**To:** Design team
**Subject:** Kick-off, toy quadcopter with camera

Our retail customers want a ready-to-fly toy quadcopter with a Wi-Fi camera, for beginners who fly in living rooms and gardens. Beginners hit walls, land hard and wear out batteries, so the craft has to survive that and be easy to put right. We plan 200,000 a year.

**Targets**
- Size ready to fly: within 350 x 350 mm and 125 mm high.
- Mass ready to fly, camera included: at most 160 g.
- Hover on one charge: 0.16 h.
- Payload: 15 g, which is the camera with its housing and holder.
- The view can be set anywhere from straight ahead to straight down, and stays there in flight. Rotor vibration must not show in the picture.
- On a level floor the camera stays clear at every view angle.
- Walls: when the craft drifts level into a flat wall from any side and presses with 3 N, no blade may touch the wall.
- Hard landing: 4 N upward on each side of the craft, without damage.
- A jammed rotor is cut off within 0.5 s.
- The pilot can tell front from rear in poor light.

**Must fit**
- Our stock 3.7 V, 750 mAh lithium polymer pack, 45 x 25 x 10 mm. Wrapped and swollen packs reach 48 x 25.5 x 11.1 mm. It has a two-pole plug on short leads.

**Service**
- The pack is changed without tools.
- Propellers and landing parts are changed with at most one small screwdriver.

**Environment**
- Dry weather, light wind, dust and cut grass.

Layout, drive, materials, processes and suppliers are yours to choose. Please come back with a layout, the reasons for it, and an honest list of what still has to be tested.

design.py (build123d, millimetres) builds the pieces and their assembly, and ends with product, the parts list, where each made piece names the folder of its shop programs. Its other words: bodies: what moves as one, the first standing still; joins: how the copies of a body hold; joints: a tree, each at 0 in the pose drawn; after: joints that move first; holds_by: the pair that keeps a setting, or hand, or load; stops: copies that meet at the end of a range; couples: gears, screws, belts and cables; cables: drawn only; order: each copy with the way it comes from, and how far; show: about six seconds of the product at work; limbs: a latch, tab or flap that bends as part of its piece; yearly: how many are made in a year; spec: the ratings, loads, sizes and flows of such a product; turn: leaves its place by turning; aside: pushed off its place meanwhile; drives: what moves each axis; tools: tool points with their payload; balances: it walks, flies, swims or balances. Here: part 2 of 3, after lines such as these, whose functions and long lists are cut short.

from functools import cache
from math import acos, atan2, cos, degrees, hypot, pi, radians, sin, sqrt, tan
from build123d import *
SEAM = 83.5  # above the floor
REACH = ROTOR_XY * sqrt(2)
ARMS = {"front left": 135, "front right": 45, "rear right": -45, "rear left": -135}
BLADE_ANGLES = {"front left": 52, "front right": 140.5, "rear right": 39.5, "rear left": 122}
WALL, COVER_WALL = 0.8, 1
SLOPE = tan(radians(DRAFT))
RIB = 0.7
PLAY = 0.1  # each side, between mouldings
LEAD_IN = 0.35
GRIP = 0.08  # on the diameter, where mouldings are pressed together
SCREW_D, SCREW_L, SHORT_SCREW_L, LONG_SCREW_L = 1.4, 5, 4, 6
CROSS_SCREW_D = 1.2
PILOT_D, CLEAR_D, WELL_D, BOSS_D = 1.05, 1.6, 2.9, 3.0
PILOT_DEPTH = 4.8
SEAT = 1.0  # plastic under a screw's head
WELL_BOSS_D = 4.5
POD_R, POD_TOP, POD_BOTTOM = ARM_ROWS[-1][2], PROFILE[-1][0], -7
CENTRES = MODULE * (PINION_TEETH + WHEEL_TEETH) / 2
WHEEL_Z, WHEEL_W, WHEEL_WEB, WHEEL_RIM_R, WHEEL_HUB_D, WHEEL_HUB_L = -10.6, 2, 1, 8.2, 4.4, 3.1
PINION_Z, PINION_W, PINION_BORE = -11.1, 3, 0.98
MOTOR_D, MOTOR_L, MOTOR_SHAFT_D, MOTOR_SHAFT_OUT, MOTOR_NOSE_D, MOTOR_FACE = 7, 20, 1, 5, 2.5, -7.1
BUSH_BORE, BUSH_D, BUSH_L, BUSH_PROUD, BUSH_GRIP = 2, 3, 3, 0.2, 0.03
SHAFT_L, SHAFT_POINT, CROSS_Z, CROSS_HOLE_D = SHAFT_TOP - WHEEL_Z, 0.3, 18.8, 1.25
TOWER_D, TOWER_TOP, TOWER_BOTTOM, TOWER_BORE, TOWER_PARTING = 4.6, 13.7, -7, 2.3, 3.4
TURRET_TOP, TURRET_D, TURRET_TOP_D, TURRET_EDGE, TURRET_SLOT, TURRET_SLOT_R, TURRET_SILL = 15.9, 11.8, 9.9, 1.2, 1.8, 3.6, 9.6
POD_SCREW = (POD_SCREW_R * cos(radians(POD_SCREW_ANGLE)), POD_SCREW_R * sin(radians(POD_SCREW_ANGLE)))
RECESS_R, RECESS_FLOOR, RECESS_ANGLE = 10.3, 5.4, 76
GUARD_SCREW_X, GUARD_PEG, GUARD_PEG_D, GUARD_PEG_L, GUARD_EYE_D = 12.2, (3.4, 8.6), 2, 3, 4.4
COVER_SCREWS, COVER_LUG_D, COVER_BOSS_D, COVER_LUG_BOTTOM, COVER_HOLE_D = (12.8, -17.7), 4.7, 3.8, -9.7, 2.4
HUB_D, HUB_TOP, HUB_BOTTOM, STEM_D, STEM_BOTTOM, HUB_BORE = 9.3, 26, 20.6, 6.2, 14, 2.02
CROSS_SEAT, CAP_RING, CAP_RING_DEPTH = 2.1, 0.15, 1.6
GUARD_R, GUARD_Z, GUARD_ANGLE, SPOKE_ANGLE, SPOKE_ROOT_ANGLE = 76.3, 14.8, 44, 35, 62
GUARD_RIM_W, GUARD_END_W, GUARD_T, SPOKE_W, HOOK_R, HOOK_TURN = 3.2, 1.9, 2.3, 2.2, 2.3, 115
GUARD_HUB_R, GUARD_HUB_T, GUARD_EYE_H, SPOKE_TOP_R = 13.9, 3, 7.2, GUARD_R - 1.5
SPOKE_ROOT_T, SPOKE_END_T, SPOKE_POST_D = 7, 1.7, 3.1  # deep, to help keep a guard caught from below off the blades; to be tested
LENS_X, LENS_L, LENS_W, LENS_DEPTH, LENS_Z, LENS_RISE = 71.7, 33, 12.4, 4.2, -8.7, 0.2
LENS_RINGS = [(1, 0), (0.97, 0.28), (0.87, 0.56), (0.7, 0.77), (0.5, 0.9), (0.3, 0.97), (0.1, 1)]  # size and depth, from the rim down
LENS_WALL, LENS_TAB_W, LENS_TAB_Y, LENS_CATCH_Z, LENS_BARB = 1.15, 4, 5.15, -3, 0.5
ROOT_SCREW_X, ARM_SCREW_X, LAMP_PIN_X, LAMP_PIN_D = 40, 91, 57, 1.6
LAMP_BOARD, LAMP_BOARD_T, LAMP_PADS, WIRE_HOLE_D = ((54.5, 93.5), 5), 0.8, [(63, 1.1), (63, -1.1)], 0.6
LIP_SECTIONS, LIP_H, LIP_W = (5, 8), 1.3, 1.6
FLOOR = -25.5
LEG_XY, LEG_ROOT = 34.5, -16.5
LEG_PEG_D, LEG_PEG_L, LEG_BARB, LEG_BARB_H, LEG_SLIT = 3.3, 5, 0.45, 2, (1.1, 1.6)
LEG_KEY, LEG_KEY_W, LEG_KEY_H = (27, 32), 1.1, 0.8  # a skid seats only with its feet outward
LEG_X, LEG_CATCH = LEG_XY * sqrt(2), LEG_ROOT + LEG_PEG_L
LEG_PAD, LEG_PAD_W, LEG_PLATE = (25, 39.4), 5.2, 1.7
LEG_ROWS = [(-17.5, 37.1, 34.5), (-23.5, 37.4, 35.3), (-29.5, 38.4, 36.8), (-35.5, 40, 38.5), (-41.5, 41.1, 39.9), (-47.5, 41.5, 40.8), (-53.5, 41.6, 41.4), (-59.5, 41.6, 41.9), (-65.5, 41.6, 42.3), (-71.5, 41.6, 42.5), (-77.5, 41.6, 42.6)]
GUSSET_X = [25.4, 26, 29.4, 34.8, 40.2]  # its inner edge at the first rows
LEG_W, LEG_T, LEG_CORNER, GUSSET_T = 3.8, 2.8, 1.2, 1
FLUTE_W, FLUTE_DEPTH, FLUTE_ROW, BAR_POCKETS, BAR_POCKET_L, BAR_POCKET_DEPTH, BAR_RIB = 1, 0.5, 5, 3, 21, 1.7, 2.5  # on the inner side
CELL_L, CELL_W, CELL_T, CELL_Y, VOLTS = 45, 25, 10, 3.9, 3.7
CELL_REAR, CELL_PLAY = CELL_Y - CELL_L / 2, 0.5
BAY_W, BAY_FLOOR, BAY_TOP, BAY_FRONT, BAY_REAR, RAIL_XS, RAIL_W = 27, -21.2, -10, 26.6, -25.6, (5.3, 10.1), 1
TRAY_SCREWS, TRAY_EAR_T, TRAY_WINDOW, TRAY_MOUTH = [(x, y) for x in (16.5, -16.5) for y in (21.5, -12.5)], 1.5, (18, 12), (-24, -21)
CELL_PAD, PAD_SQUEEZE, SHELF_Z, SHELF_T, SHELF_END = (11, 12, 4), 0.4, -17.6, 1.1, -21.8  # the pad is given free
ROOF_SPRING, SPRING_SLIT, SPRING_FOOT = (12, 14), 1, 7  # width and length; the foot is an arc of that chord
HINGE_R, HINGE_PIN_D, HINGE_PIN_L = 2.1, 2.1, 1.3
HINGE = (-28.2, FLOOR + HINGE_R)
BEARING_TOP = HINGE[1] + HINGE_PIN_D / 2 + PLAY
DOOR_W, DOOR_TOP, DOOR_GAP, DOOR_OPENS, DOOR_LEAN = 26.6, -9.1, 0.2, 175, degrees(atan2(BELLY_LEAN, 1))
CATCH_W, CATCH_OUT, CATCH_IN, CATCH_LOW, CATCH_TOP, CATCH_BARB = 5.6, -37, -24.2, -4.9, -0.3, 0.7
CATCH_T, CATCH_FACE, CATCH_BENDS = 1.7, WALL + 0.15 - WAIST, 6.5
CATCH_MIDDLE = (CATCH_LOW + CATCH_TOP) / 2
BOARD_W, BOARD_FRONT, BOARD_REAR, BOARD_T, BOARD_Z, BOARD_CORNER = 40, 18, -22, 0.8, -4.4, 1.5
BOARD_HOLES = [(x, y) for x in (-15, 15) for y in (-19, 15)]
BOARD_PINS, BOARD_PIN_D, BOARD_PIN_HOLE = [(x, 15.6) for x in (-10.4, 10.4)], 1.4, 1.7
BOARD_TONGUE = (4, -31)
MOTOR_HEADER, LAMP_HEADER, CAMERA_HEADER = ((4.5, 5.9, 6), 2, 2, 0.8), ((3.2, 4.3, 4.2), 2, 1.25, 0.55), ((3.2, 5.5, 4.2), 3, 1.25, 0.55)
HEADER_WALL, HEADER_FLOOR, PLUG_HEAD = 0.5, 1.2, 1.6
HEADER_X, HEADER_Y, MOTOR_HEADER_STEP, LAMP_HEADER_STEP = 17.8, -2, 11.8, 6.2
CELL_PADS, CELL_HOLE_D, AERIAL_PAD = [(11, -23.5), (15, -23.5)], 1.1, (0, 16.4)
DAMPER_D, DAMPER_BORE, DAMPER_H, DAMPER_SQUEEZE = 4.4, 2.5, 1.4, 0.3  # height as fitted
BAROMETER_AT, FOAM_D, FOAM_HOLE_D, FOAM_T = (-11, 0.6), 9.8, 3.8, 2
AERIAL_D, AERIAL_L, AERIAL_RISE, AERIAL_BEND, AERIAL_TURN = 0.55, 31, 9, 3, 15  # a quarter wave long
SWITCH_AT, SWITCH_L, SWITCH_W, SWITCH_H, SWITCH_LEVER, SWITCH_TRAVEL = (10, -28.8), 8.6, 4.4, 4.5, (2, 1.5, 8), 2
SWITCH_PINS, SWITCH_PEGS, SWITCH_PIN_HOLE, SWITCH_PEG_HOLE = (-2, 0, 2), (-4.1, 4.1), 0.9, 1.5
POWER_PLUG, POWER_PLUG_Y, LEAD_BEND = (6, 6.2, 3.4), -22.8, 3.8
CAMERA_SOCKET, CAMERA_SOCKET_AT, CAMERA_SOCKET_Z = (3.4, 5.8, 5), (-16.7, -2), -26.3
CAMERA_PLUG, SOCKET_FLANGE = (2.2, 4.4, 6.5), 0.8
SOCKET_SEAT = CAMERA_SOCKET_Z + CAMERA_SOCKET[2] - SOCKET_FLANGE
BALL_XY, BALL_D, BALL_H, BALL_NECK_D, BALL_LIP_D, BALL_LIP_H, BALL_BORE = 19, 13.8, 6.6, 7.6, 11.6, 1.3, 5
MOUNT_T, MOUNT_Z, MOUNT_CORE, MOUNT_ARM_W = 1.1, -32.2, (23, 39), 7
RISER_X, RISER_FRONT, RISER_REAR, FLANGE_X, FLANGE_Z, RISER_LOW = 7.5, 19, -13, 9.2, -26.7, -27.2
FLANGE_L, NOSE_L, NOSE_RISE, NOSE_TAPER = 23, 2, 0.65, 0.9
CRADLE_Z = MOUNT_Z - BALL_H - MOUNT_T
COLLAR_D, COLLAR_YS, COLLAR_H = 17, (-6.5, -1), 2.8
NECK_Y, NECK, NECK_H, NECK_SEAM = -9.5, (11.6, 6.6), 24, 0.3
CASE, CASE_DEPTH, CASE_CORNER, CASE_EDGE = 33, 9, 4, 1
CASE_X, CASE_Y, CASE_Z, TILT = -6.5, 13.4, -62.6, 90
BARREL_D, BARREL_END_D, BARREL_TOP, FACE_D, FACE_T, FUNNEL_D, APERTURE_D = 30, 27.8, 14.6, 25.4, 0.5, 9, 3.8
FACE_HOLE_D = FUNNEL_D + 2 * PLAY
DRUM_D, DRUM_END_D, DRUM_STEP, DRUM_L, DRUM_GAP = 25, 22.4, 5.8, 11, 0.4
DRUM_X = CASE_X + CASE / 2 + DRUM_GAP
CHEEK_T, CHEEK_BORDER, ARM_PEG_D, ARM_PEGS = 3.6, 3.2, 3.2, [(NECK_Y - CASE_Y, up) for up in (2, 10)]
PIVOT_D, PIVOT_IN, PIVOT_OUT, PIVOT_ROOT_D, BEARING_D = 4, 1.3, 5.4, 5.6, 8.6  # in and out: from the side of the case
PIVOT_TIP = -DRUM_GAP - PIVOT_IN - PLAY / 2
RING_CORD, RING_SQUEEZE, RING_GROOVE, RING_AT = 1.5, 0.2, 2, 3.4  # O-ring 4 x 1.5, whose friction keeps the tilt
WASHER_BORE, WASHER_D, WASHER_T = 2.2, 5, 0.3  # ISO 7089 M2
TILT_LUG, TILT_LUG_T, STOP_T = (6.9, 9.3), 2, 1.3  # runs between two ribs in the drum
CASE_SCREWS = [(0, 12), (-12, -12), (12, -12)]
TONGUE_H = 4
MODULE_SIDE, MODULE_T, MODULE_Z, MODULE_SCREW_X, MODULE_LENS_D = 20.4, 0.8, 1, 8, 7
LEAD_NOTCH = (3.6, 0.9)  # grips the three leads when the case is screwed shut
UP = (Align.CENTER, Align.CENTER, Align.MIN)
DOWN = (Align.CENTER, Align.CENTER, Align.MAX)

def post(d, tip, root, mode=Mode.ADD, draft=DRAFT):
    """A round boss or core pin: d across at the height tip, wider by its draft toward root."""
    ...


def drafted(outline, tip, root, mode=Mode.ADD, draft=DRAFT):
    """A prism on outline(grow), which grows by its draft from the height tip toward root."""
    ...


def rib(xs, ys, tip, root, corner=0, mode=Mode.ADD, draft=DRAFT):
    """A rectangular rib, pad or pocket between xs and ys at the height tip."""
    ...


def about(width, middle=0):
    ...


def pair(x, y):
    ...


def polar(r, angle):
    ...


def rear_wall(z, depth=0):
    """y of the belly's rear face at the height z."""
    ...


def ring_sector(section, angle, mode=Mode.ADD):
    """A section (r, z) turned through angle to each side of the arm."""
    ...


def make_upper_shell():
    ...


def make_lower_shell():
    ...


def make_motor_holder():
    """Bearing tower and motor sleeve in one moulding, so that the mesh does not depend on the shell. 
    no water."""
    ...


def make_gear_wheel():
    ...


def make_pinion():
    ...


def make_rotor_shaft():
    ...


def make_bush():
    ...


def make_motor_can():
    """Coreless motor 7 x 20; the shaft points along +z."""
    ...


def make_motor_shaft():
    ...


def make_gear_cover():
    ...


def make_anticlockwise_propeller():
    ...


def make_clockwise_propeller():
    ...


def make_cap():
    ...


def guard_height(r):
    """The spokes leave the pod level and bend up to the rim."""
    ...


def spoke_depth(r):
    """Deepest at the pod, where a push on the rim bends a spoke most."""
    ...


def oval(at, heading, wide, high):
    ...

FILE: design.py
def make_guard():
    with BuildPart() as guard:
        inner, top = RECESS_R + 1.5 * PLAY, RECESS_FLOOR + GUARD_HUB_T
        ring_sector([(inner, RECESS_FLOOR), (GUARD_HUB_R, RECESS_FLOOR), (GUARD_HUB_R, top - 0.5), (GUARD_HUB_R - 0.5, top), (inner, top)], RECESS_ANGLE - 1)
        for root, end, flare in ((0, 0, 2), (SPOKE_ROOT_ANGLE, SPOKE_ANGLE, 0.4), (-SPOKE_ROOT_ANGLE, -SPOKE_ANGLE, 0.4)):
            a, b = Vector(polar(GUARD_SCREW_X, root)), Vector(polar(GUARD_R, end))
            spots = [(f := k / 12, p := a + (b - a) * f, max(p.length, GUARD_SCREW_X)) for k in range(13)]
            add(Solid.make_loft([oval((p.X, p.Y, guard_height(r)), b - a, SPOKE_W + flare * (1 - f) ** 12 + f ** 16, spoke_depth(r)) for f, p, r in spots]))
        with Locations(*pair(*polar(GUARD_SCREW_X, SPOKE_ROOT_ANGLE))):
            post(SPOKE_POST_D, RECESS_FLOOR + GUARD_EYE_H, guard_height(0))
            post(SPOKE_POST_D + 0.04, RECESS_FLOOR + 0.05, guard_height(0), draft=0)
        turns = [GUARD_ANGLE * k / 5 for k in range(-5, 6)]
        add(Solid.make_loft([oval((*polar(GUARD_R, turn), GUARD_Z), (*polar(1, turn + 90), 0), GUARD_RIM_W + (GUARD_END_W - GUARD_RIM_W) * (turn / GUARD_ANGLE) ** 2, GUARD_T) for turn in turns]))
        for side in (1, -1):
            end = Face(oval((*polar(GUARD_R, side * GUARD_ANGLE), GUARD_Z), (*polar(1, side * GUARD_ANGLE + 90), 0), GUARD_END_W, GUARD_T))
            add(Solid.revolve(end, HOOK_TURN, Axis((*polar(GUARD_R - HOOK_R, side * GUARD_ANGLE), 0), (0, 0, side))))
        with Locations(*pair(*GUARD_PEG)):
            post(GUARD_EYE_D - 0.2, top - 0.2, RECESS_FLOOR, draft=0)
            post(GUARD_PEG_D - 0.05, RECESS_FLOOR - GUARD_PEG_L, RECESS_FLOOR)
        with Locations((GUARD_SCREW_X, 0)):
            post(GUARD_EYE_D, RECESS_FLOOR + GUARD_EYE_H, RECESS_FLOOR, draft=0)
            post(WELL_D - 0.05, RECESS_FLOOR + SEAT, TURRET_TOP, Mode.SUBTRACT)
            post(CLEAR_D, RECESS_FLOOR, POD_TOP, Mode.SUBTRACT, 0)
    return guard.part


def leg_section(z, x, y):
    with BuildSketch(Plane.XY.offset(z)) as section:
        with Locations((x, y)):
            RectangleRounded(LEG_W, LEG_T, LEG_CORNER)
    return section.sketch.face()


def leg_peg():
    """A split peg that snaps over the rim of its socket. Each barb is as round as the socket, and slopes at 60 degrees, so a firm pull frees it."""
    r, top = LEG_PEG_D / 2, LEG_CATCH + LEG_BARB_H
    crest = LEG_CATCH + LEG_BARB * tan(radians(30))
    with BuildPart() as peg:
        levels = [(LEG_ROOT - 0.2, 0), (LEG_CATCH, 0), (crest, LEG_BARB), (crest + 0.3, LEG_BARB), (top, -0.15)]
        add(Solid.make_loft([Wire([Edge.make_circle(r, Plane((0, out, z)))]) for z, out in levels], ruled=True))
        with BuildSketch(Plane.YZ):
            root, tip = (gap / 2 for gap in LEG_SLIT)
            Polygon((0, LEG_ROOT - 1), (0, LEG_ROOT + 0.3), (root, LEG_ROOT + 0.3), (tip, top), (-2 * r, top), (-2 * r, LEG_ROOT - 1), align=None)
        extrude(amount=2 * r, both=True, mode=Mode.SUBTRACT)
        mirror(about=Plane.XZ)
    return peg.part


def make_skid():
    """The right skid; the left one is the same piece turned round."""
    foot_z, foot_x, foot_y = LEG_ROWS[-1]
    bend = SEAM + foot_z - LEG_T / 2
    with BuildPart() as plate:
        for end in LEG_PAD:
            shrunk = 2 * abs(end - LEG_XY) * SLOPE
            with Locations(Location((0, LEG_XY, LEG_ROOT - LEG_PLATE / 2), (0, 90, 0))):
                rib(about(LEG_PLATE - shrunk), about(LEG_PAD_W - 0.6 - shrunk), end + (end - LEG_XY) / 100, LEG_XY)
        rib(LEG_PAD, about(LEG_PAD_W, LEG_XY), LEG_ROOT + 1, LEG_ROOT - LEG_PLATE - 1, 1.9, Mode.INTERSECT, 0)
    with BuildPart() as skid:
        add(Solid.make_loft([leg_section(*row).outer_wire() for row in LEG_ROWS]))
        webs = [Wire.make_polygon([(x, y - GUSSET_T / 2 - 0.15, z), (x, y + GUSSET_T / 2 + 0.15, z), (edge, y + GUSSET_T / 2 - 0.1, z), (edge, y - GUSSET_T / 2 + 0.1, z)]) for (z, x, y), edge in zip(LEG_ROWS, GUSSET_X)]
        add(Solid.make_loft(webs))
        add(plate.part)
        with Locations((LEG_XY, LEG_XY)):
            add(leg_peg())
        foot, knee = leg_section(*LEG_ROWS[-1]), Axis((0, foot_y - bend, foot_z), (-1, 0, 0))
        add(Solid.revolve(foot, 90, knee))
        extrude(foot.rotate(knee, 90), foot_y - bend, (0, -1, 0))
        rib((LEG_PAD[0] - 1, LEG_KEY[1] + 0.3), about(LEG_KEY_W + 3 * PLAY, LEG_XY), LEG_ROOT - LEG_KEY_H - PLAY, LEG_ROOT, mode=Mode.SUBTRACT, draft=0)
        flute = [Wire.make_polygon([(x - LEG_W / 2 + u, y + side * (FLUTE_W / 2 + flare), z) for u, side, flare in ((FLUTE_DEPTH, 1, 0), (FLUTE_DEPTH, -1, 0), (-1, -1, 0.1), (-1, 1, 0.1))]) for z, x, y in LEG_ROWS[FLUTE_ROW:-1]]
        add(Solid.make_loft(flute), mode=Mode.SUBTRACT)
        mirror(about=Plane.XZ)
        with Locations(Location((foot_x - LEG_W / 2, 0, LEG_T / 2 - SEAM), (0, 90, 0))), GridLocations(0, BAR_POCKET_L + BAR_RIB, 1, BAR_POCKETS):
            rib(about(FLUTE_W), about(BAR_POCKET_L), BAR_POCKET_DEPTH, -0.5, 0.4, Mode.SUBTRACT, 1)
    return skid.part


def lens_dome(depth):
    """A blister that rises with the underside of the arm, or the room that lies depth inside it."""
    half_l, half_w, deep = LENS_L / 2 - 1.5 * depth, LENS_W / 2 - 1.1 * depth, LENS_DEPTH - depth
    rings = []
    for size, sink in LENS_RINGS:
        plane = Plane((0, 0, LENS_Z - sink * deep + 0.1 * depth * (sink == 0)), x_dir=(1, 0, LENS_RISE), z_dir=(-LENS_RISE, 0, 1))
        rings.append(Wire([Edge.make_ellipse(size * half_l * hypot(1, LENS_RISE), size * half_w, plane)]))
    return Solid.make_loft(rings)


def make_lens():
    """Two barbed tabs, snap over walls inside the arm."""
    inner, catch = LENS_TAB_Y - 1.05, LENS_CATCH_Z + 0.05
    with BuildPart() as tabs:
        with BuildSketch(Plane.YZ):
            Polygon((inner - 0.1, LENS_Z - 2.2), (LENS_TAB_Y - 0.2, LENS_Z - 2.2), (LENS_TAB_Y, LENS_Z - 1), (LENS_TAB_Y, catch), (LENS_TAB_Y + LENS_BARB, catch), (LENS_TAB_Y + LENS_BARB, catch + 0.4), (LENS_TAB_Y - 0.2, catch + 1.8), (inner + 0.05, catch + 1.8), align=None)
        extrude(amount=LENS_TAB_W / 2, both=True)
        mirror(about=Plane.XZ)
    with BuildPart() as lens:
        add(lens_dome(0))
        add(lens_dome(LENS_WALL), mode=Mode.SUBTRACT)
        add(tabs.part)
    return lens.part


# ---- Battery bay and boards

def tray_wall(x):
    """Outline of a side wall: it closes the door's bearing, narrows to lead the cell in, and guides it with its whole face."""
    def outline(grow):
        mouth, guide = BAY_W / 2 + PLAY, CELL_W / 2 + CELL_PLAY
        run = [(mouth, HINGE[0] - 1 - grow), (mouth, TRAY_MOUTH[0]), (guide, TRAY_MOUTH[1]), (guide, BAY_FRONT + WALL + grow)]
        return Face(Wire.make_polygon([*[(x * (u - grow), y) for u, y in run], *[(x * (u + RIB + grow), y) for u, y in reversed(run)]]))
    return outline


def make_battery_tray():
    """Roof and sides of the bay, on four screws. The roof ends with the cell, so that the board's lead hangs clear of the cell's way.
    A tongue in the roof takes up the play over the cell, and gives way with 2 N to one that has swollen."""
    side, top, rear, front = BAY_W / 2 + WALL + 0.2, BAY_TOP + WALL, rear_wall(BAY_TOP, COVER_WALL + 0.1), BAY_FRONT + WALL + 0.2
    (wide, long), tip = ROOF_SPRING, CELL_Y + SPRING_FOOT / 2
    with BuildPart() as tray:
        with BuildSketch(Plane.XY.offset(BAY_TOP)):
            with Locations((0, (rear + front) / 2)):
                RectangleRounded(2 * side, front - rear, 0.5)
            with Locations(*BOARD_HOLES):
                Circle(DAMPER_D / 2 + 0.1)
            with Locations((0, tip + 3 + TRAY_WINDOW[1] / 2)):
                RectangleRounded(*TRAY_WINDOW, 2, mode=Mode.SUBTRACT)
            with Locations((0, tip - long)):
                Rectangle(wide + 2 * SPRING_SLIT, long + SPRING_SLIT, align=(Align.CENTER, Align.MIN), mode=Mode.SUBTRACT)
                Rectangle(wide, long, align=(Align.CENTER, Align.MIN))
                with GridLocations(wide + SPRING_SLIT, 0, 2, 1):
                    Circle(SPRING_SLIT / 2, mode=Mode.SUBTRACT)
            with Locations((0, rear)):
                RectangleRounded(CELL_W - 0.4, 2 * (CELL_REAR - rear), 2, mode=Mode.SUBTRACT)
        extrude(amount=WALL)
        with BuildSketch(Plane.YZ):
            with BuildLine():
                foot = ThreePointArc((tip - SPRING_FOOT, BAY_TOP), (CELL_Y, BAY_FLOOR + CELL_T), (tip, BAY_TOP))
                Line(foot @ 1, foot @ 0)
            make_face()
        extrude(amount=wide / 2 - 1, both=True)
        with BuildSketch(Plane.XY.offset(BAY_TOP)):
            for x, y in TRAY_SCREWS:
                SlotCenterPoint((0.9 * x, y), (x, y), WELL_BOSS_D)
        extrude(amount=TRAY_EAR_T)
        for x in (1, -1):
            drafted(tray_wall(x), BEARING_TOP, BAY_TOP)
        rib(about(2 * BAY_W), (TRAY_MOUTH[1], front + 1), BAY_FLOOR + 2, FLOOR, mode=Mode.SUBTRACT)  # ahead of the bearings, the walls end with the cell's flat side
        for end in (1, -1):  # two fingers take the push on the camera's socket
            x, y = CAMERA_SOCKET_AT
            rib((x - 0.5, -BAY_W / 2), about(RIB, y + end * CAMERA_SOCKET[1] / 2), SOCKET_SEAT + SOCKET_FLANGE + PLAY, BAY_TOP)
        rib(about(BAY_W), (BAY_FRONT + 0.05, BAY_FRONT + WALL - 0.05), BAY_FLOOR + 3, BAY_TOP)
        with Locations(*TRAY_SCREWS):
            post(CLEAR_D, BAY_TOP, BAY_TOP + TRAY_EAR_T, Mode.SUBTRACT, 0)
        with Locations(*BOARD_HOLES):  # each post has a spigot for its damper
            post(DAMPER_D - 0.5, BOARD_Z - DAMPER_H, top)
            post(DAMPER_BORE - 0.05, BOARD_Z - DAMPER_SQUEEZE, BOARD_Z - DAMPER_H)
            post(PILOT_D - 0.05, BAY_TOP, BOARD_Z, Mode.SUBTRACT, 0.5)
        with Locations(*BOARD_PINS):
            post(BOARD_PIN_D, BOARD_Z + BOARD_T - LEAD_IN, top)
            post(BOARD_PIN_D - 0.4, BOARD_Z + BOARD_T, BOARD_Z + BOARD_T - LEAD_IN, draft=25)
    return tray.part


def make_battery_door():
    """Hinged at its foot. The tab of its sprung catch stands out at the rear waist and bottoms on its own stalk."""
    y, z = HINGE
    with BuildPart() as catch:
        with BuildSketch(Plane.YZ):
            bend, face, top = CATCH_IN - (CATCH_TOP - CATCH_MIDDLE), CATCH_FACE, CATCH_TOP
            with BuildLine():
                outer, inner = 0.05, CATCH_T + 0.05
                Polyline((bend, CATCH_LOW + 0.08), (rear_wall(CATCH_LOW, inner), CATCH_LOW), (rear_wall(DOOR_TOP - 1, inner), DOOR_TOP - 1), (rear_wall(DOOR_TOP - 1, outer), DOOR_TOP - 1), (rear_wall(CATCH_LOW + CATCH_T, outer), CATCH_LOW + CATCH_T), (bend, CATCH_LOW + CATCH_T + 0.08))
                ThreePointArc((bend, CATCH_LOW + CATCH_T + 0.08), (CATCH_IN - CATCH_T, CATCH_MIDDLE), (bend, top - CATCH_T - 0.1))
                Polyline((bend, top - CATCH_T - 0.1), (CATCH_OUT, top - CATCH_T), (CATCH_OUT, top), (face, top + 0.04), (face, CATCH_BARB), (face + 0.5, CATCH_BARB), (face + 2.3, top), (bend, top - 0.06))
                ThreePointArc((bend, top - 0.06), (CATCH_IN, CATCH_MIDDLE), (bend, CATCH_LOW + 0.08))
            make_face()
        extrude(amount=CATCH_W / 2, both=True)
    with BuildPart() as door:
        with BuildSketch(Plane.YZ):
            with Locations(HINGE):
                Circle(HINGE_R)
                with Locations(Rot(0, 0, DOOR_LEAN)):
                    Rectangle(HINGE_R, 2 * (DOOR_TOP - z), align=(Align.MAX, Align.MIN))
                    with Locations((COVER_WALL - HINGE_R, 0)):
                        Rectangle(2 * HINGE_R, 2 * (DOOR_TOP - z), align=(Align.MIN, Align.MIN), mode=Mode.SUBTRACT)
                SlotCenterPoint((HINGE_R, 0), (0, 0), 2 * (HINGE_R - COVER_WALL), mode=Mode.SUBTRACT)
            with Locations((y + HINGE_R - COVER_WALL, z)):
                Rectangle(HINGE_R, 2 * HINGE_R, align=(Align.MIN, Align.CENTER), mode=Mode.SUBTRACT)
            with Locations((y, DOOR_TOP)):
                Rectangle(10 * HINGE_R, 10 * HINGE_R, align=(Align.CENTER, Align.MIN), mode=Mode.SUBTRACT)
        extrude(amount=DOOR_W / 2, both=True)
        cheek = HINGE_R - COVER_WALL + 0.4
        for side in (1, -1):
            rib((side * (DOOR_W / 2 - cheek), side * DOOR_W / 2), (y - cheek, y), z + cheek, z, draft=0)
            with Locations(Location((0, y, z), (0, side * 90, 0))):
                post(2 * cheek, DOOR_W / 2 - cheek, DOOR_W / 2, draft=0)
                post(HINGE_PIN_D, DOOR_W / 2, DOOR_W / 2 + HINGE_PIN_L, draft=0)
        add(catch.part)
        with Locations(Location((0, 0, SHELF_Z + SHELF_T / 2), (-90, 0, 0))):  # a shelf keeps the plug down; it ends short of the longest cell
            rib(about(CELL_PAD[0]), about(SHELF_T), SHELF_END, rear_wall(SHELF_Z, COVER_WALL / 2))
    return door.part


def make_cell_pad():
    """Stuck on the door's shelf. It keeps a cell of any length in the range forward."""
    with BuildPart() as pad:
        Box(*CELL_PAD, align=UP)
    return pad.part


def make_main_board():
    with BuildPart() as board:
        with BuildSketch() as outline:
            Polygon(*board_corners(), align=None)
            fillet(outline.vertices(), BOARD_CORNER)
            for places, d in board_drills():
                with Locations(*places):
                    Circle(d / 2, mode=Mode.SUBTRACT)
        extrude(amount=BOARD_T)
    return board.part


def board_corners():
    left, rear = BOARD_TONGUE
    half = BOARD_W / 2
    return [(half, BOARD_FRONT), (-half, BOARD_FRONT), (-half, BOARD_REAR), (left, BOARD_REAR), (left, rear), (half, rear)]


def header_at(name, step):
    """Where a header of that arm stands on the board."""
    return HEADER_X * (1 if "right" in name else -1), HEADER_Y + step * (1 if "front" in name else -1)


def header_pads(header, at):
    """Its poles; plus comes first, and lies toward the nearer end of the board."""
    (_, poles, pitch, _), (x, y) = header, at
    return [(x, y + ((poles - 1) / 2 - k) * pitch * (1 if y >= HEADER_Y else -1)) for k in range(poles)]


MOTOR_PADS = {name: header_pads(MOTOR_HEADER, header_at(name, MOTOR_HEADER_STEP)) for name in ARMS}
LIGHT_PADS = {name: header_pads(LAMP_HEADER, header_at(name, LAMP_HEADER_STEP)) for name in ARMS}
CAMERA_PADS = header_pads(CAMERA_HEADER, (-HEADER_X, HEADER_Y))


def board_drills():
    x, y = SWITCH_AT
    headers = [*((pads, MOTOR_HEADER[3]) for pads in MOTOR_PADS.values()), *((pads, LAMP_HEADER[3]) for pads in LIGHT_PADS.values()), (CAMERA_PADS, CAMERA_HEADER[3])]
    return [(BOARD_HOLES, CLEAR_D), (BOARD_PINS, BOARD_PIN_HOLE), *headers, ([AERIAL_PAD], WIRE_HOLE_D), (CELL_PADS, CELL_HOLE_D),
            ([(x + p, y) for p in SWITCH_PINS], SWITCH_PIN_HOLE), ([(x + p, y) for p in SWITCH_PEGS], SWITCH_PEG_HOLE)]


def make_header(header):
    """Upright and shrouded; a slot in one wall keys the plug."""
    (across, along, high), poles, pitch, hole = header
    with BuildPart() as socket:
        Box(across, along, high, align=UP)
        with Locations((0, 0, HEADER_FLOOR)):
            Box(across - 2 * HEADER_WALL, along - 2 * HEADER_WALL, high, align=UP, mode=Mode.SUBTRACT)
            with Locations((across / 2, 0)):
                Box(3 * HEADER_WALL, 1.2, high, align=UP, mode=Mode.SUBTRACT)
        with GridLocations(0, pitch, 1, poles):
            Cylinder(hole / 2 - 0.1, 2, align=DOWN)
    return socket.part

def make_header_plug(header):
    across, along, high = header[0]
    with BuildPart() as plug:
        with Locations((0, 0, high)):
            Box(across, along, PLUG_HEAD, align=UP)
            Box(across - 2 * HEADER_WALL + GRIP / 2, along - 2 * HEADER_WALL + GRIP / 2, high - HEADER_FLOOR - PLAY, align=DOWN)
            with Locations((across / 2 - HEADER_WALL, 0)):
                Box(2 * HEADER_WALL, 1, high - HEADER_FLOOR - PLAY, align=DOWN)
    return plug.part


def make_lamp_board():
    (start, end), wide = LAMP_BOARD
    with BuildPart() as board:
        with BuildSketch():
            with Locations(((start + end) / 2, 0)):
                RectangleRounded(end - start, wide, 1)
            for places, d in (([(LAMP_PIN_X, 0)], LAMP_PIN_D + PLAY), ([(ARM_SCREW_X, 0)], CLEAR_D), (LAMP_PADS, WIRE_HOLE_D)):
                with Locations(*places):
                    Circle(d / 2, mode=Mode.SUBTRACT)
        extrude(amount=LAMP_BOARD_T)
    return board.part


def make_board_damper():
    with BuildPart() as ring:
        Cylinder(DAMPER_D / 2, DAMPER_H + DAMPER_SQUEEZE, align=UP)
        Hole(DAMPER_BORE / 2)
        chamfer(ring.edges().filter_by(GeomType.CIRCLE).sort_by(SortBy.RADIUS)[-2:], 0.2)
    return ring.part


def make_barometer_foam():
    """A self-adhesive ring round the barometer. No glue touches the chip, which breathes through the ring's open cells."""
    with BuildPart() as foam:
        Cylinder(FOAM_D / 2, FOAM_T, align=UP)
        Hole(FOAM_HOLE_D / 2)
    return foam.part


def make_barometer_cover():
    """Stuck on the ring, a millimetre above the chip's vent, to keep light and the rotors' wash off it."""
    with BuildPart() as foam:
        Cylinder(FOAM_D / 2, FOAM_T, align=UP)
    return foam.part


def make_aerial():
    """Stands in its pad and is bent back under the crown."""
    with BuildPart() as aerial:
        with BuildLine(Plane.YZ):
            FilletPolyline((0, -0.3), (0, BOARD_T + AERIAL_RISE), (AERIAL_RISE - AERIAL_L, BOARD_T + AERIAL_RISE), radius=AERIAL_BEND)
        with BuildSketch(Plane.XY.offset(-0.3)):
            Circle(AERIAL_D / 2)
        sweep()
    return aerial.part


def make_cell():
    with BuildPart() as cell:
        Box(CELL_W, CELL_L, CELL_T, align=UP)
        fillet(cell.edges().filter_by(Axis.Y), 2)
        fillet(cell.faces().filter_by(Axis.Y).edges(), 0.8)
    return cell.part


def make_power_socket():
    """On the board's lead, two poles at 2 mm pitch; a rib on one side keys the pair."""
    long, wide, high = POWER_PLUG
    with BuildPart() as socket:
        Box(long, wide, high, align=(Align.MIN, Align.CENTER, Align.MIN))
        with Locations((0, 0, high / 2)):
            Box(long + 2.4, wide - 1.2, high - 1.2, mode=Mode.SUBTRACT)
            with Locations((0, 0, high / 2 - 0.6)):
                Box(long + 2.4, 1, 0.6, mode=Mode.SUBTRACT)
    return socket.part


def make_power_plug():
    long, wide, high = POWER_PLUG
    with BuildPart() as plug:
        Box(long, wide, high, align=(Align.MAX, Align.CENTER, Align.MIN))
        with Locations((0, 0, high / 2)):
            Box(long + 2, wide - 1.2 + GRIP / 2, high - 1.2 + GRIP / 2)
            with Locations((0, 0, high / 2 - 0.6)):
                Box(long + 2, 0.9, 0.5)
    return plug.part


def make_switch_body():
    """Right-angle slide switch; the lever points to -y."""
    with BuildPart() as body:
        Box(SWITCH_L, SWITCH_H, SWITCH_W, align=UP)
        with Locations((0, -SWITCH_H / 2, SWITCH_W / 2)):
            Box(SWITCH_LEVER[0] + SWITCH_TRAVEL + 0.02, 2, SWITCH_LEVER[1] + 0.1, mode=Mode.SUBTRACT)
        with Locations(*[(x, 0) for x in SWITCH_PINS]):
            Box(0.6, 0.4, 2, align=DOWN)
        with Locations(*[(x, 0) for x in SWITCH_PEGS]):
            Box(0.3, 1.1, 2, align=DOWN)
    return body.part


def make_switch_lever():
    wide, high, out = SWITCH_LEVER
    with BuildPart() as lever:
        with Locations((-SWITCH_TRAVEL / 2, 0.95 - SWITCH_H / 2, SWITCH_W / 2)):
            Box(wide, out + 0.95, high, align=(Align.CENTER, Align.MAX, Align.CENTER))
    return lever.part


def make_camera_socket():
    with BuildPart() as socket:
        Box(*CAMERA_SOCKET, align=UP)
        with Locations((0, 0, CAMERA_SOCKET[2])):
            Box(CAMERA_SOCKET[0], CAMERA_SOCKET[1] + 2 * SOCKET_FLANGE, SOCKET_FLANGE, align=DOWN)
        Box(CAMERA_PLUG[0] - GRIP / 2, CAMERA_PLUG[1] - GRIP / 2, 3, align=UP, mode=Mode.SUBTRACT)
        with Locations((CAMERA_PLUG[0] / 2, 1)):
            Box(0.4, 0.8, 3, align=UP, mode=Mode.SUBTRACT)
    return socket.part


def make_camera_plug():
    with BuildPart() as plug:
        with Locations((0, 0, 3)):
            Box(*CAMERA_PLUG, align=DOWN)
            with Locations((CAMERA_PLUG[0] / 2, 1)):
                Box(0.3, 0.7, 3, align=DOWN)
    return plug.part


def make_screw(d, length):
    """Pan head tapping screw with a cross recess."""
    head, high = 0.95 * d, 0.83 * d
    with BuildPart() as screw:
        with BuildSketch(Plane.XZ):
            Polygon((0, -length), (0.1 * d, -length), (d / 2, 0.8 * d - length), (d / 2, 0), (head, 0), (head, 0.55 * high), (0.7 * head, high), (0, high), align=None)
        revolve(axis=Axis.Z)
        with Locations((0, 0, high)), PolarLocations(0, 2, angular_range=180):
            Box(1.1 * d, 0.22 * d, high, mode=Mode.SUBTRACT)
    return screw.part


# ---- Camera mount

def ball_places():
    return [(x * BALL_XY, y * BALL_XY) for x in (1, -1) for y in (1, -1)]


def cross_plate(z, core, core_y):
    """Four arms with an eye for a rubber ball each."""
    with BuildSketch(Plane.XY.offset(z)) as plan:
        for angle in (45, -45):
            Rectangle(2 * sqrt(2) * BALL_XY, MOUNT_ARM_W, rotation=angle)
        with Locations((0, core_y)):
            RectangleRounded(*core, 2.5)
        with Locations(*ball_places()):
            Circle(BALL_LIP_D / 2)
            Circle(BALL_NECK_D / 2, mode=Mode.SUBTRACT)
    return plan.sketch


def flange_windows():
    """Open under the mount's flanges, so that they need no slide."""
    rear = -FLANGE_L / 2
    with BuildPart() as windows:
        rib((RISER_X - 0.05, FLANGE_X + 0.1), about(FLANGE_L + 0.2), FLANGE_Z, MOUNT_Z, 0.1)
        with BuildSketch(Plane.YZ.offset(RISER_X - 0.05)):
            Polygon((rear - 0.1, FLANGE_Z), (rear + NOSE_L, FLANGE_Z), (rear - 0.1, FLANGE_Z + NOSE_RISE), align=None)
        extrude(amount=FLANGE_X - RISER_X + 0.15, dir=(1, 0, 0))
        mirror(about=Plane.YZ)
    return windows.part


def make_mount_plate():
    """Slides into the hooks under the belly until the latch drops in front of it."""
    top, rear = MOUNT_Z + MOUNT_T, -FLANGE_L / 2
    with BuildPart() as riser:
        rib((RISER_X - MOUNT_T - 0.05, RISER_X - 0.05), (RISER_REAR + 0.06, RISER_FRONT - 0.06), FLOOR - 0.05, top, 0.5)
        with BuildSketch(Plane.XY.offset(FLANGE_Z)):
            Polygon((RISER_X - 0.5, rear), (FLANGE_X - NOSE_TAPER, rear), (FLANGE_X, rear + NOSE_L), (FLANGE_X, -rear), (RISER_X - 0.5, -rear), align=None)
        extrude(amount=FLOOR - 0.05 - FLANGE_Z, dir=(0, 0, 1))
        mirror(about=Plane.YZ)
    with BuildPart() as plate:
        extrude(cross_plate(MOUNT_Z, MOUNT_CORE, 0), MOUNT_T, (0, 0, 1))
        rib(about(2 * RISER_X - 4), (RISER_REAR + 1, RISER_FRONT - 4), top, MOUNT_Z, 2, Mode.SUBTRACT, 0)
        rib(about(2 * RISER_X - 1), (RISER_FRONT - MOUNT_T, RISER_FRONT - 0.02), RISER_LOW, top)
        add(riser.part)
        add(flange_windows(), mode=Mode.SUBTRACT)
    return plate.part


def cradle_body(depth):
    """Collar and neck, or the room that lies depth inside them."""
    top, (rear, front) = CRADLE_Z + MOUNT_T * (depth > 0), COLLAR_YS
    r = COLLAR_D / 2 - depth
    with BuildPart() as body:
        rib(about(2 * r), (rear - r, front + r), CRADLE_Z - COLLAR_H + depth, top, r - 0.5, draft=2)
        rib(about(NECK[0] - 2 * depth), about(NECK[1] - 2 * depth, NECK_Y), CRADLE_Z - NECK_H + depth, top, 1.2 - depth)
    return body.part


def neck_side(up, depth=0):
    """x of the neck's side, up above the axis of the tilt."""
    return NECK[0] / 2 - depth + (CASE_Z + up - CRADLE_Z + NECK_H - depth) * SLOPE


def neck_holes(out=NECK[0]):
    """The arm's pegs pass one wall of the neck, and its screws the other."""
    with BuildPart() as holes:
        with Locations(Plane.YZ.location), Locations(*[(NECK_Y, CASE_Z + up) for _, up in ARM_PEGS]):
            post(ARM_PEG_D + 3 * PLAY, 0, out, draft=0)
            post(CLEAR_D, -NECK[0] / 2 - 1, 0, draft=0)
    return holes.part


def make_camera_cradle():
    """Hangs on the rubber balls; its neck runs down behind the case, and carries the arm."""
    rear, front = COLLAR_YS
    with BuildPart() as cradle:
        extrude(cross_plate(CRADLE_Z, (COLLAR_D + 2, COLLAR_D + 2 + front - rear), (rear + front) / 2), MOUNT_T, (0, 0, 1))
        add(cradle_body(0))
        rib(about(MOUNT_T), about(1.6, front + COLLAR_D / 2), CRADLE_Z - COLLAR_H + 0.2, CRADLE_Z, draft=2)
        add(cradle_body(COVER_WALL), mode=Mode.SUBTRACT)
        with Locations((0, NECK_Y + NECK[1] / 2 + NECK_SEAM), (0, NECK_Y - NECK[1] / 2 - NECK_SEAM)):  # the neck's seam is a groove
            rib(about(NECK_SEAM), about(NECK_SEAM + 0.1), CRADLE_Z - COLLAR_H, CRADLE_Z - NECK_H, mode=Mode.SUBTRACT)
        add(neck_holes(), mode=Mode.SUBTRACT)
    return cradle.part


def arm_body(depth):
    """The drum and the cheek behind it, or the room that lies depth inside them. z runs outward along the axis of the tilt, x forward."""
    (back, low), (_, high) = ARM_PEGS
    edge, rim = CHEEK_BORDER - depth, -depth
    r, end_r, end = DRUM_D / 2 - depth, DRUM_END_D / 2 - depth, DRUM_L - depth

    def cheek(grow):
        with BuildSketch() as plan:
            Polygon((back, low), (-CHEEK_BORDER, low), (-CHEEK_BORDER, high - 4.5), (back, high), align=None)
            offset(amount=edge + grow)
        return plan.sketch

    with BuildPart() as body:
        with BuildSketch(Plane.XZ):
            Polygon((0, rim), (r, rim), (r - 0.15, DRUM_STEP), (r - 0.55, DRUM_STEP + 0.3), (end_r, end - 0.6), (end_r - 0.6, end), (0, end), align=None)
        revolve(axis=Axis.Z)
        drafted(cheek, CHEEK_T - depth, rim)
    return body.part


def peg_end(up):
    """z on the arm at which a peg meets the far wall of the neck."""
    return -DRUM_X - neck_side(up, COVER_WALL)


def make_camera_arm():
    """The case turns on the stub in its drum, between two ribs that end the tilt."""
    tip, shoulder, roof = PIVOT_TIP, PIVOT_OUT - DRUM_GAP + PLAY / 2, DRUM_L - COVER_WALL / 2
    (back, low), (_, high) = ARM_PEGS
    with BuildPart() as stops:
        rib((-STOP_T, -0.02), (TILT_LUG[0], DRUM_D), 0.2, roof)
        rib((TILT_LUG[0] + 1, DRUM_D), (-TILT_LUG_T - STOP_T, -TILT_LUG_T - 0.02), 0.2, roof)
    with BuildPart() as arm:
        add(arm_body(0))
        add(arm_body(COVER_WALL) - stops.part, mode=Mode.SUBTRACT)
        post(PIVOT_ROOT_D, shoulder, roof)
        post(PIVOT_D, tip + 0.2, shoulder, draft=0)
        post(PIVOT_D - 0.4, tip, tip + 0.2, draft=45)
        post(PIVOT_ROOT_D - 2.4, shoulder + 1.4, DRUM_L, Mode.SUBTRACT)
        post(PILOT_D - 0.05, tip + SCREW_L + 0.4, tip, Mode.SUBTRACT, 0.5)
        rib(about(COVER_WALL, back), (low, high), neck_side(high) + PLAY - DRUM_X, CHEEK_T - COVER_WALL / 2)
        for place in ARM_PEGS:
            with Locations(place):
                end = peg_end(place[1])
                post(ARM_PEG_D - 0.5, end, end + LEAD_IN, draft=35)
                post(ARM_PEG_D, end + LEAD_IN, CHEEK_T - COVER_WALL / 2)
                post(PILOT_D - 0.05, end + PILOT_DEPTH, end, Mode.SUBTRACT, 0.5)
    return arm.part


def make_tilt_ring():
    with BuildPart() as ring:
        Torus((PIVOT_D + RING_CORD) / 2, RING_CORD / 2)
    return ring.part


def make_pivot_washer():
    with BuildPart() as washer:
        Cylinder(WASHER_D / 2, WASHER_T, align=UP)
        Hole(WASHER_BORE / 2)
    return washer.part


def make_damping_ball():
    half, lip = BALL_H / 2, BALL_H / 2 + MOUNT_T
    with BuildPart() as ball:
        with BuildSketch(Plane.XZ):
            with BuildLine():
                for side in (1, -1):
                    Polyline((BALL_LIP_D / 2 - 0.3, side * half), (BALL_NECK_D / 2, side * half), (BALL_NECK_D / 2, side * lip), (BALL_LIP_D / 2, side * lip), (BALL_LIP_D / 2, side * (lip + 0.5)),
                             (BALL_LIP_D / 2 - 1.2, side * (lip + BALL_LIP_H)), (BALL_BORE / 2, side * (lip + BALL_LIP_H)), (BALL_BORE / 2, side * (half - 1)), (BALL_LIP_D / 2 - 0.9, side * (half - 1)))
                ThreePointArc((BALL_LIP_D / 2 - 0.3, half), (BALL_D / 2, 0), (BALL_LIP_D / 2 - 0.3, -half))
                ThreePointArc((BALL_LIP_D / 2 - 0.9, half - 1), (BALL_D / 2 - 1, 0), (BALL_LIP_D / 2 - 0.9, 1 - half))
            make_face()
        revolve(axis=Axis.Z)
    return ball.part


# ---- Camera

def half_round(side, profile):
    """Half a body about the axis of the tilt; profile: distances out from the side of the case, and radii."""
    (first, _), (last, _) = profile[0], profile[-1]
    section = Face(Wire.make_polygon([(-CASE / 2 - out, r) for out, r in [(first, 0), *profile, (last, 0)]]))
    return Solid.revolve(section, 180, Axis((0, 0, 0), (side, 0, 0)))


def case_box(side, depth):
    """The front (1) or back (-1) of the case, or the room that lies depth inside it."""
    narrow = CASE - 2 * depth - 2 * (CASE_DEPTH - depth) * tan(radians(1))
    with BuildPart() as half:
        rib(about(narrow), about(narrow), side * (CASE_DEPTH - depth), 0, CASE_CORNER - depth, draft=1)
        fillet(half.faces().sort_by(Axis.Z)[-(side > 0)].edges(), max(CASE_EDGE - depth, 0.3))
    return half.part


def case_outside(side):
    """With its half of the bearing."""
    with BuildPart() as half:
        add(case_box(side, 0))
        add(half_round(side, [(-0.5, BEARING_D / 2), (PIVOT_OUT - 0.05, BEARING_D / 2), (PIVOT_OUT, PIVOT_D / 2)]))
    return half.part


def case_room(side):
    """With the bearing's bore, the O-ring's groove and the notch for the leads."""
    bore, groove, (near, far) = (PIVOT_D + PLAY) / 2, PIVOT_D / 2 + RING_CORD - RING_SQUEEZE, about(RING_GROOVE, RING_AT)
    with BuildPart() as room:
        add(case_box(side, COVER_WALL))
        rib((-CASE / 2, PIVOT_IN - CASE / 2), about(WASHER_D + 1), 0, side * CASE_DEPTH, mode=Mode.SUBTRACT)
        add(half_round(side, [(-PIVOT_IN - 1, bore), (near, bore), (near + 0.03, groove), (far - 0.03, groove), (far, bore), (PIVOT_OUT + 1, bore)]))
        rib((CASE / 2 - 2, CASE / 2 + 1), about(LEAD_NOTCH[0]), side * LEAD_NOTCH[1] / 2, 0, draft=0)
    return room.part


@cache
def camera_front_outside():
    floor = BARREL_TOP - FACE_T - 0.1
    with BuildPart() as solid:
        add(case_outside(1))
        rib((-CASE / 2 - TILT_LUG_T, 0.5 - CASE / 2), TILT_LUG, TILT_LUG_T, 0, draft=0)
        with BuildSketch(Plane.XZ):
            r, funnel = BARREL_END_D / 2, FUNNEL_D / 2
            Polygon((0, CASE_DEPTH), (BARREL_D / 2, CASE_DEPTH), (r, BARREL_TOP - 0.4), (r - 0.4, BARREL_TOP), (FACE_D / 2 + PLAY, BARREL_TOP), (FACE_D / 2 + PLAY, floor), (funnel, floor), (funnel, BARREL_TOP),
                    (funnel - 0.6, BARREL_TOP), (funnel - 1.2, BARREL_TOP - 0.8), (funnel - 1.6, BARREL_TOP - 0.8), (APERTURE_D / 2, BARREL_TOP - 2.2), (APERTURE_D / 2, CASE_DEPTH + 1), (0, CASE_DEPTH + 1), align=None)
        revolve(axis=Axis.Z)
    return solid.part


@cache
def camera_front_room():
    ceiling = BARREL_TOP - FACE_T - 0.1 - COVER_WALL
    with BuildPart() as bosses:
        x, y = CASE_SCREWS[0]
        rib(about(COVER_WALL, x), (y, CASE), 0.2, BARREL_TOP)
        for places, seat in ((CASE_SCREWS, 0), ([(MODULE_SCREW_X, 0), (-MODULE_SCREW_X, 0)], MODULE_Z)):
            with Locations(*places):
                post(BOSS_D - 0.1, seat, BARREL_TOP)
                post(PILOT_D - 0.1, seat + 7, seat - 1, Mode.SUBTRACT, 0.5)
    with BuildPart() as room:
        add(case_room(1))
        with BuildSketch(Plane.XZ):
            Polygon((0, CASE_DEPTH - 2), (BARREL_D / 2 - COVER_WALL + 0.3, CASE_DEPTH - 2), (BARREL_END_D / 2 - COVER_WALL + 0.2, ceiling), (FUNNEL_D / 2 - 0.2, ceiling), (APERTURE_D / 2 + 0.8, BARREL_TOP - 3), (0, BARREL_TOP - 3), align=None)
        revolve(axis=Axis.Z)
        add(bosses.part, mode=Mode.SUBTRACT)
    return room.part


def make_camera_front():
    with BuildPart() as front:
        add(camera_front_outside())
        add(camera_front_room(), mode=Mode.SUBTRACT)
    return front.part


def tongue_places():
    """Inside the two top corners and the bottom wall of the case; x points at the wall."""
    corner = (CASE / 2 - CASE_CORNER) * sqrt(2) + CASE_CORNER
    return [Rot(0, 0, angle) * Pos(out - COVER_WALL, 0) for angle, out in ((45, corner), (135, corner), (-90, CASE / 2))]


def camera_back_tongues():
    """They enter the front half, and bring the seam and the halves of the bearing into line."""
    with BuildPart() as tongues:
        with Locations(*tongue_places()):
            rib((0.1 - LIP_W, -0.15), about(COVER_WALL), TONGUE_H, 0)
    return tongues.part


@cache
def camera_back_outside():
    with BuildPart() as solid:
        add(case_outside(-1))
        with Locations(*CASE_SCREWS):
            post(WELL_D, -SEAT, -CASE_DEPTH - 1, Mode.SUBTRACT)
            post(CLEAR_D, 0, -CASE_DEPTH, Mode.SUBTRACT, 0)
    return solid.part


@cache
def camera_back_room():
    with BuildPart() as room:
        add(case_room(-1))
        with Locations(*CASE_SCREWS):
            post(WELL_D + 2 * COVER_WALL, 0, -CASE_DEPTH, Mode.SUBTRACT)
        with Locations(*tongue_places()):
            rib((-LIP_W, COVER_WALL / 2), about(COVER_WALL + 0.15), 0, -CASE_DEPTH, mode=Mode.SUBTRACT)
    return room.part


def make_camera_back():
    with BuildPart() as back:
        add(camera_back_outside())
        add(camera_back_room(), mode=Mode.SUBTRACT)
        add(camera_back_tongues())
    return back.part


def make_camera_face():
    with BuildPart() as face:
        Cylinder(FACE_D / 2, FACE_T, align=UP)
        Hole(FACE_HOLE_D / 2)
    return face.part


def make_camera_module():
    """Sensor, lens and Wi-Fi radio on one small board."""
    with BuildPart() as module:
        with BuildSketch(Plane.XY.offset(MODULE_Z)):
            RectangleRounded(MODULE_SIDE, MODULE_SIDE, 1)
            with Locations((MODULE_SCREW_X, 0), (-MODULE_SCREW_X, 0)):
                Circle(CLEAR_D / 2, mode=Mode.SUBTRACT)
        extrude(amount=-MODULE_T)
        with Locations((0, 0, MODULE_Z)):
            Box(MODULE_LENS_D + 1, MODULE_LENS_D + 1, 4, align=UP)
        post(MODULE_LENS_D, MODULE_Z, BARREL_TOP - 3.4, draft=0)
        post(APERTURE_D - 0.3, MODULE_Z, BARREL_TOP - 2.2, draft=0)
        with Locations((0, 5.5, MODULE_Z - MODULE_T), (-1, -5.5, MODULE_Z - MODULE_T)):
            Box(7, 6, 0.9, align=DOWN)
    return module.part


# ---- Places

def on_arm(name, x=0, y=0, z=0, turn=(0, 0, 0)):
    """x, y and z along an arm, from the centre of the seam."""
    return Location((0, 0, SEAM), (0, 0, ARMS[name])) * Location((x, y, z), turn)


def on_pods(x=0, y=0, z=0, turn=(0, 0, 0), names=ARMS):
    return [on_arm(name, REACH + x, y, z, turn) for name in names]


def on_rotors(z=0, y=0, tip=0, names=ARMS):
    """On the rotors' axes, turned as their blades stand."""
    return [on_arm(name, REACH, 0, z, (0, 0, BLADE_ANGLES[name] - ARMS[name])) * Location((0, y, 0), (tip, 0, 0)) for name in names]


def on_body(x=0, y=0, z=0, turn=(0, 0, 0)):
    return Location((x, y, SEAM + z), turn)


def in_camera(x=0, y=0, z=0, turn=(0, 0, 0)):
    return on_body(CASE_X, CASE_Y, CASE_Z, (90, 180, 0)) * Location((x, y, z), turn)


def on_camera_arm(x=0, y=0, z=0, turn=(0, 0, 0)):
    return on_body(DRUM_X, CASE_Y, CASE_Z) * Plane.YZ.location * Location((x, y, z), turn)


def on_board(x, y, up=0, turn=0):
    return on_body(x, y, BOARD_Z + BOARD_T + up, (0, 0, turn))


def on_headers(step):
    """The key's side tells plus, so the headers of the rear arms stand the other way round."""
    return [on_board(*header_at(name, step), turn=180 * ("rear" in name)) for name in ARMS]


OVER = (180, 0, 0)
CLOCKWISE, ANTICLOCKWISE = ("front left", "rear right"), ("front right", "rear left")
FRONT, REAR = ("front left", "front right"), ("rear right", "rear left")

if __name__ == "__main__":
    holder, bush, can, spindle, pinion = make_motor_holder(), make_bush(), make_motor_can(), make_motor_shaft(), make_pinion()
    shaft, wheel, cover, cap, guard = make_rotor_shaft(), make_gear_wheel(), make_gear_cover(), make_cap(), make_guard()
    clockwise, anticlockwise = make_clockwise_propeller(), make_anticlockwise_propeller()
    skid, lens, lamp, damper, ball = make_skid(), make_lens(), make_lamp_board(), make_board_damper(), make_damping_ball()
    screw, short_screw, long_screw = (make_screw(SCREW_D, length) for length in (SCREW_L, SHORT_SCREW_L, LONG_SCREW_L))
    cross_screw = make_screw(CROSS_SCREW_D, SCREW_L)
    motor_socket, motor_plug, lamp_socket, lamp_plug = (make(header) for header in (MOTOR_HEADER, LAMP_HEADER) for make in (make_header, make_header_plug))
    assembly = Compound(children=[
        on_body() * make_lower_shell(),  # Lower shell-1
        on_body() * make_upper_shell(),  # Upper shell-1
        *[place * holder for place in on_pods()],  # Motor holder
        *[place * bush for place in on_pods(z=TOWER_BOTTOM - BUSH_PROUD)],  # Lower bush
        *[place * bush for place in on_pods(z=TOWER_TOP + BUSH_PROUD - BUSH_L)],  # Upper bush
        *[place * can for place in on_pods(-CENTRES, 0, MOTOR_FACE, OVER)],  # Motor can
        *[place * spindle for place in on_pods(-CENTRES, 0, MOTOR_FACE, OVER)],  # Motor shaft
        *[place * pinion for place in on_pods(-CENTRES, 0, PINION_Z)],  # Pinion
        *[place * wheel for place in on_pods(z=WHEEL_Z)],  # Gear wheel
        *[place * shaft for place in on_rotors(WHEEL_Z)],  # Rotor shaft
        *[place * clockwise for place in on_rotors(names=CLOCKWISE)],  # Clockwise propeller
        *[place * anticlockwise for place in on_rotors(names=ANTICLOCKWISE)],  # Anticlockwise propeller
        *[place * cross_screw for place in on_rotors(CROSS_Z, CROSS_SEAT, -90)],  # Propeller screw
        *[place * cap for place in on_rotors(HUB_TOP)],  # Cap
        *[place * cover for place in on_pods()],  # Gear cover
        *[place * screw for x in COVER_SCREWS for place in on_pods(x, 0, POD_BOTTOM - SEAT, OVER)],  # Cover screw
        *[place * guard for place in on_pods()],  # Guard
        *[place * screw for place in on_pods(GUARD_SCREW_X, 0, RECESS_FLOOR + SEAT)],  # Guard screw
        *[place * long_screw for x, y in [(ROOT_SCREW_X - REACH, 0), (ARM_SCREW_X - REACH, 0), *pair(*POD_SCREW)] for place in on_pods(x, y, -SEAT, OVER)],  # Shell screw
        *[on_arm(name, LENS_X) * lens for name in FRONT],  # Front lens
        *[on_arm(name, LENS_X) * lens for name in REAR],  # Rear lens
        *[on_arm(name, 0, 0, LAMP_BOARD_T, OVER) * lamp for name in ARMS],  # Lamp board
        *[on_body(turn=(0, 0, turn)) * skid for turn in (0, 180)],  # Skid
        on_body() * make_battery_door(),  # Battery door-1
        on_body(0, CELL_REAR + PAD_SQUEEZE - CELL_PAD[1] / 2, SHELF_Z + SHELF_T) * make_cell_pad(),  # Cell pad-1
        on_body() * make_battery_tray(),  # Battery tray-1
        *[on_body(*place, BAY_TOP + TRAY_EAR_T) * screw for place in TRAY_SCREWS],  # Tray screw
        *[on_body(*hole, BOARD_Z - DAMPER_H - DAMPER_SQUEEZE) * damper for hole in BOARD_HOLES],  # Board damper
        on_body(z=BOARD_Z) * make_main_board(),  # Main board-1
        *[on_body(*hole, BOARD_Z + BOARD_T) * long_screw for hole in BOARD_HOLES],  # Board screw
        on_body(*SWITCH_AT, BOARD_Z, (0, 180, 0)) * make_switch_body(),  # Power switch-1
        on_body(*SWITCH_AT, BOARD_Z, (0, 180, 0)) * make_switch_lever(),  # Switch lever-1
        on_board(*BAROMETER_AT) * make_barometer_foam(),  # Barometer foam-1
        on_board(*BAROMETER_AT, FOAM_T) * make_barometer_cover(),  # Barometer cover-1
        on_board(*AERIAL_PAD, -BOARD_T, AERIAL_TURN) * make_aerial(),  # Aerial-1
        *[place * motor_socket for place in on_headers(MOTOR_HEADER_STEP)],  # Motor socket
        *[place * motor_plug for place in on_headers(MOTOR_HEADER_STEP)],  # Motor plug
        *[place * lamp_socket for place in on_headers(LAMP_HEADER_STEP)],  # Lamp socket
        *[place * lamp_plug for place in on_headers(LAMP_HEADER_STEP)],  # Lamp plug
        on_board(-HEADER_X, HEADER_Y) * make_header(CAMERA_HEADER),  # Pigtail socket-1
        on_board(-HEADER_X, HEADER_Y) * make_header_plug(CAMERA_HEADER),  # Pigtail plug-1
        on_body(0, CELL_Y, BAY_FLOOR) * make_cell(),  # Cell-1
        on_body(0, POWER_PLUG_Y, BAY_FLOOR, (0, 0, 180)) * make_power_plug(),  # Cell plug-1
        on_body(0, POWER_PLUG_Y, BAY_FLOOR, (0, 0, 180)) * make_power_socket(),  # Cell socket-1
        on_body(*CAMERA_SOCKET_AT, CAMERA_SOCKET_Z) * make_camera_socket(),  # Camera socket-1
        on_body(*CAMERA_SOCKET_AT, CAMERA_SOCKET_Z) * make_camera_plug(),  # Camera plug-1
        on_body() * make_mount_plate(),  # Mount plate-1
        *[on_body(x, y, MOUNT_Z - BALL_H / 2) * ball for x, y in ball_places()],  # Damping ball
        on_body() * make_camera_cradle(),  # Camera cradle-1
        on_camera_arm() * make_camera_arm(),  # Camera arm-1
        *[on_camera_arm(back, up, -DRUM_X - neck_side(up), OVER) * screw for back, up in ARM_PEGS],  # Arm screw
        on_camera_arm(z=RING_AT - DRUM_GAP) * make_tilt_ring(),  # Tilt ring-1
        on_camera_arm(z=PIVOT_TIP - WASHER_T) * make_pivot_washer(),  # Pivot washer-1
        on_camera_arm(z=PIVOT_TIP - WASHER_T, turn=OVER) * screw,  # Pivot screw-1
        in_camera() * make_camera_front(),  # Camera front-1
        in_camera() * make_camera_back(),  # Camera back-1
        in_camera(z=BARREL_TOP - FACE_T - 0.1) * make_camera_face(),  # Camera face-1
        in_camera() * make_camera_module(),  # Camera module-1
        *[in_camera(x * MODULE_SCREW_X, 0, MODULE_Z - MODULE_T, OVER) * short_screw for x in (1, -1)],  # Module screw
        *[in_camera(*place, -SEAT, OVER) * long_screw for place in CASE_SCREWS],  # Case screw
    ])


# ---- Wiring
# Supply rails:
#   cell, 3.7 V, 750 mAh, 3.4 A in hover and 7 A at full throttle: two 22 AWG leads, a keyed plug pair and the board's own two leads;
#     the return passes a 5 milliohm shunt that the controller reads. A jammed motor draws 5.7 A in place of 1.6, and all four are
#     cut within 0.2 s, before it has warmed by 3 K;
#   motor rail, 3.7 V, 1.6 A a motor at full throttle: one low-side MOSFET with flyback diode, a keyed 2 A plug and two 30 AWG leads for each motor;
#   switched rail, 3.7 V, 0.5 A: the slide switch works a P-channel MOSFET; it feeds the regulator, the camera (a three-lead pigtail from a keyed
#     plug on the board to the socket in the belly) and the four lamp boards (a keyed plug and two leads each, on one low-side MOSFET);
#   logic rail, 3.0 V, 40 mA: controller, gyro and accelerometer, barometer, 2.4 GHz radio with a wire aerial.
# Switching off takes the controller's supply, and the gate resistors then hold all four motors off. No brakes, no encoders.

def way(place, *points, body="frame"):
    """Points of a lead, each with its heading, from the frame of place."""
    turn = Location((0, 0, 0), place.orientation)
    return [[body, list((place * Pos(at)).position), list((turn * Pos(heading)).position.normalized())] for at, heading in points]


def plug_top(header):
    return BOARD_Z + BOARD_T + header[0][2] + PLUG_HEAD
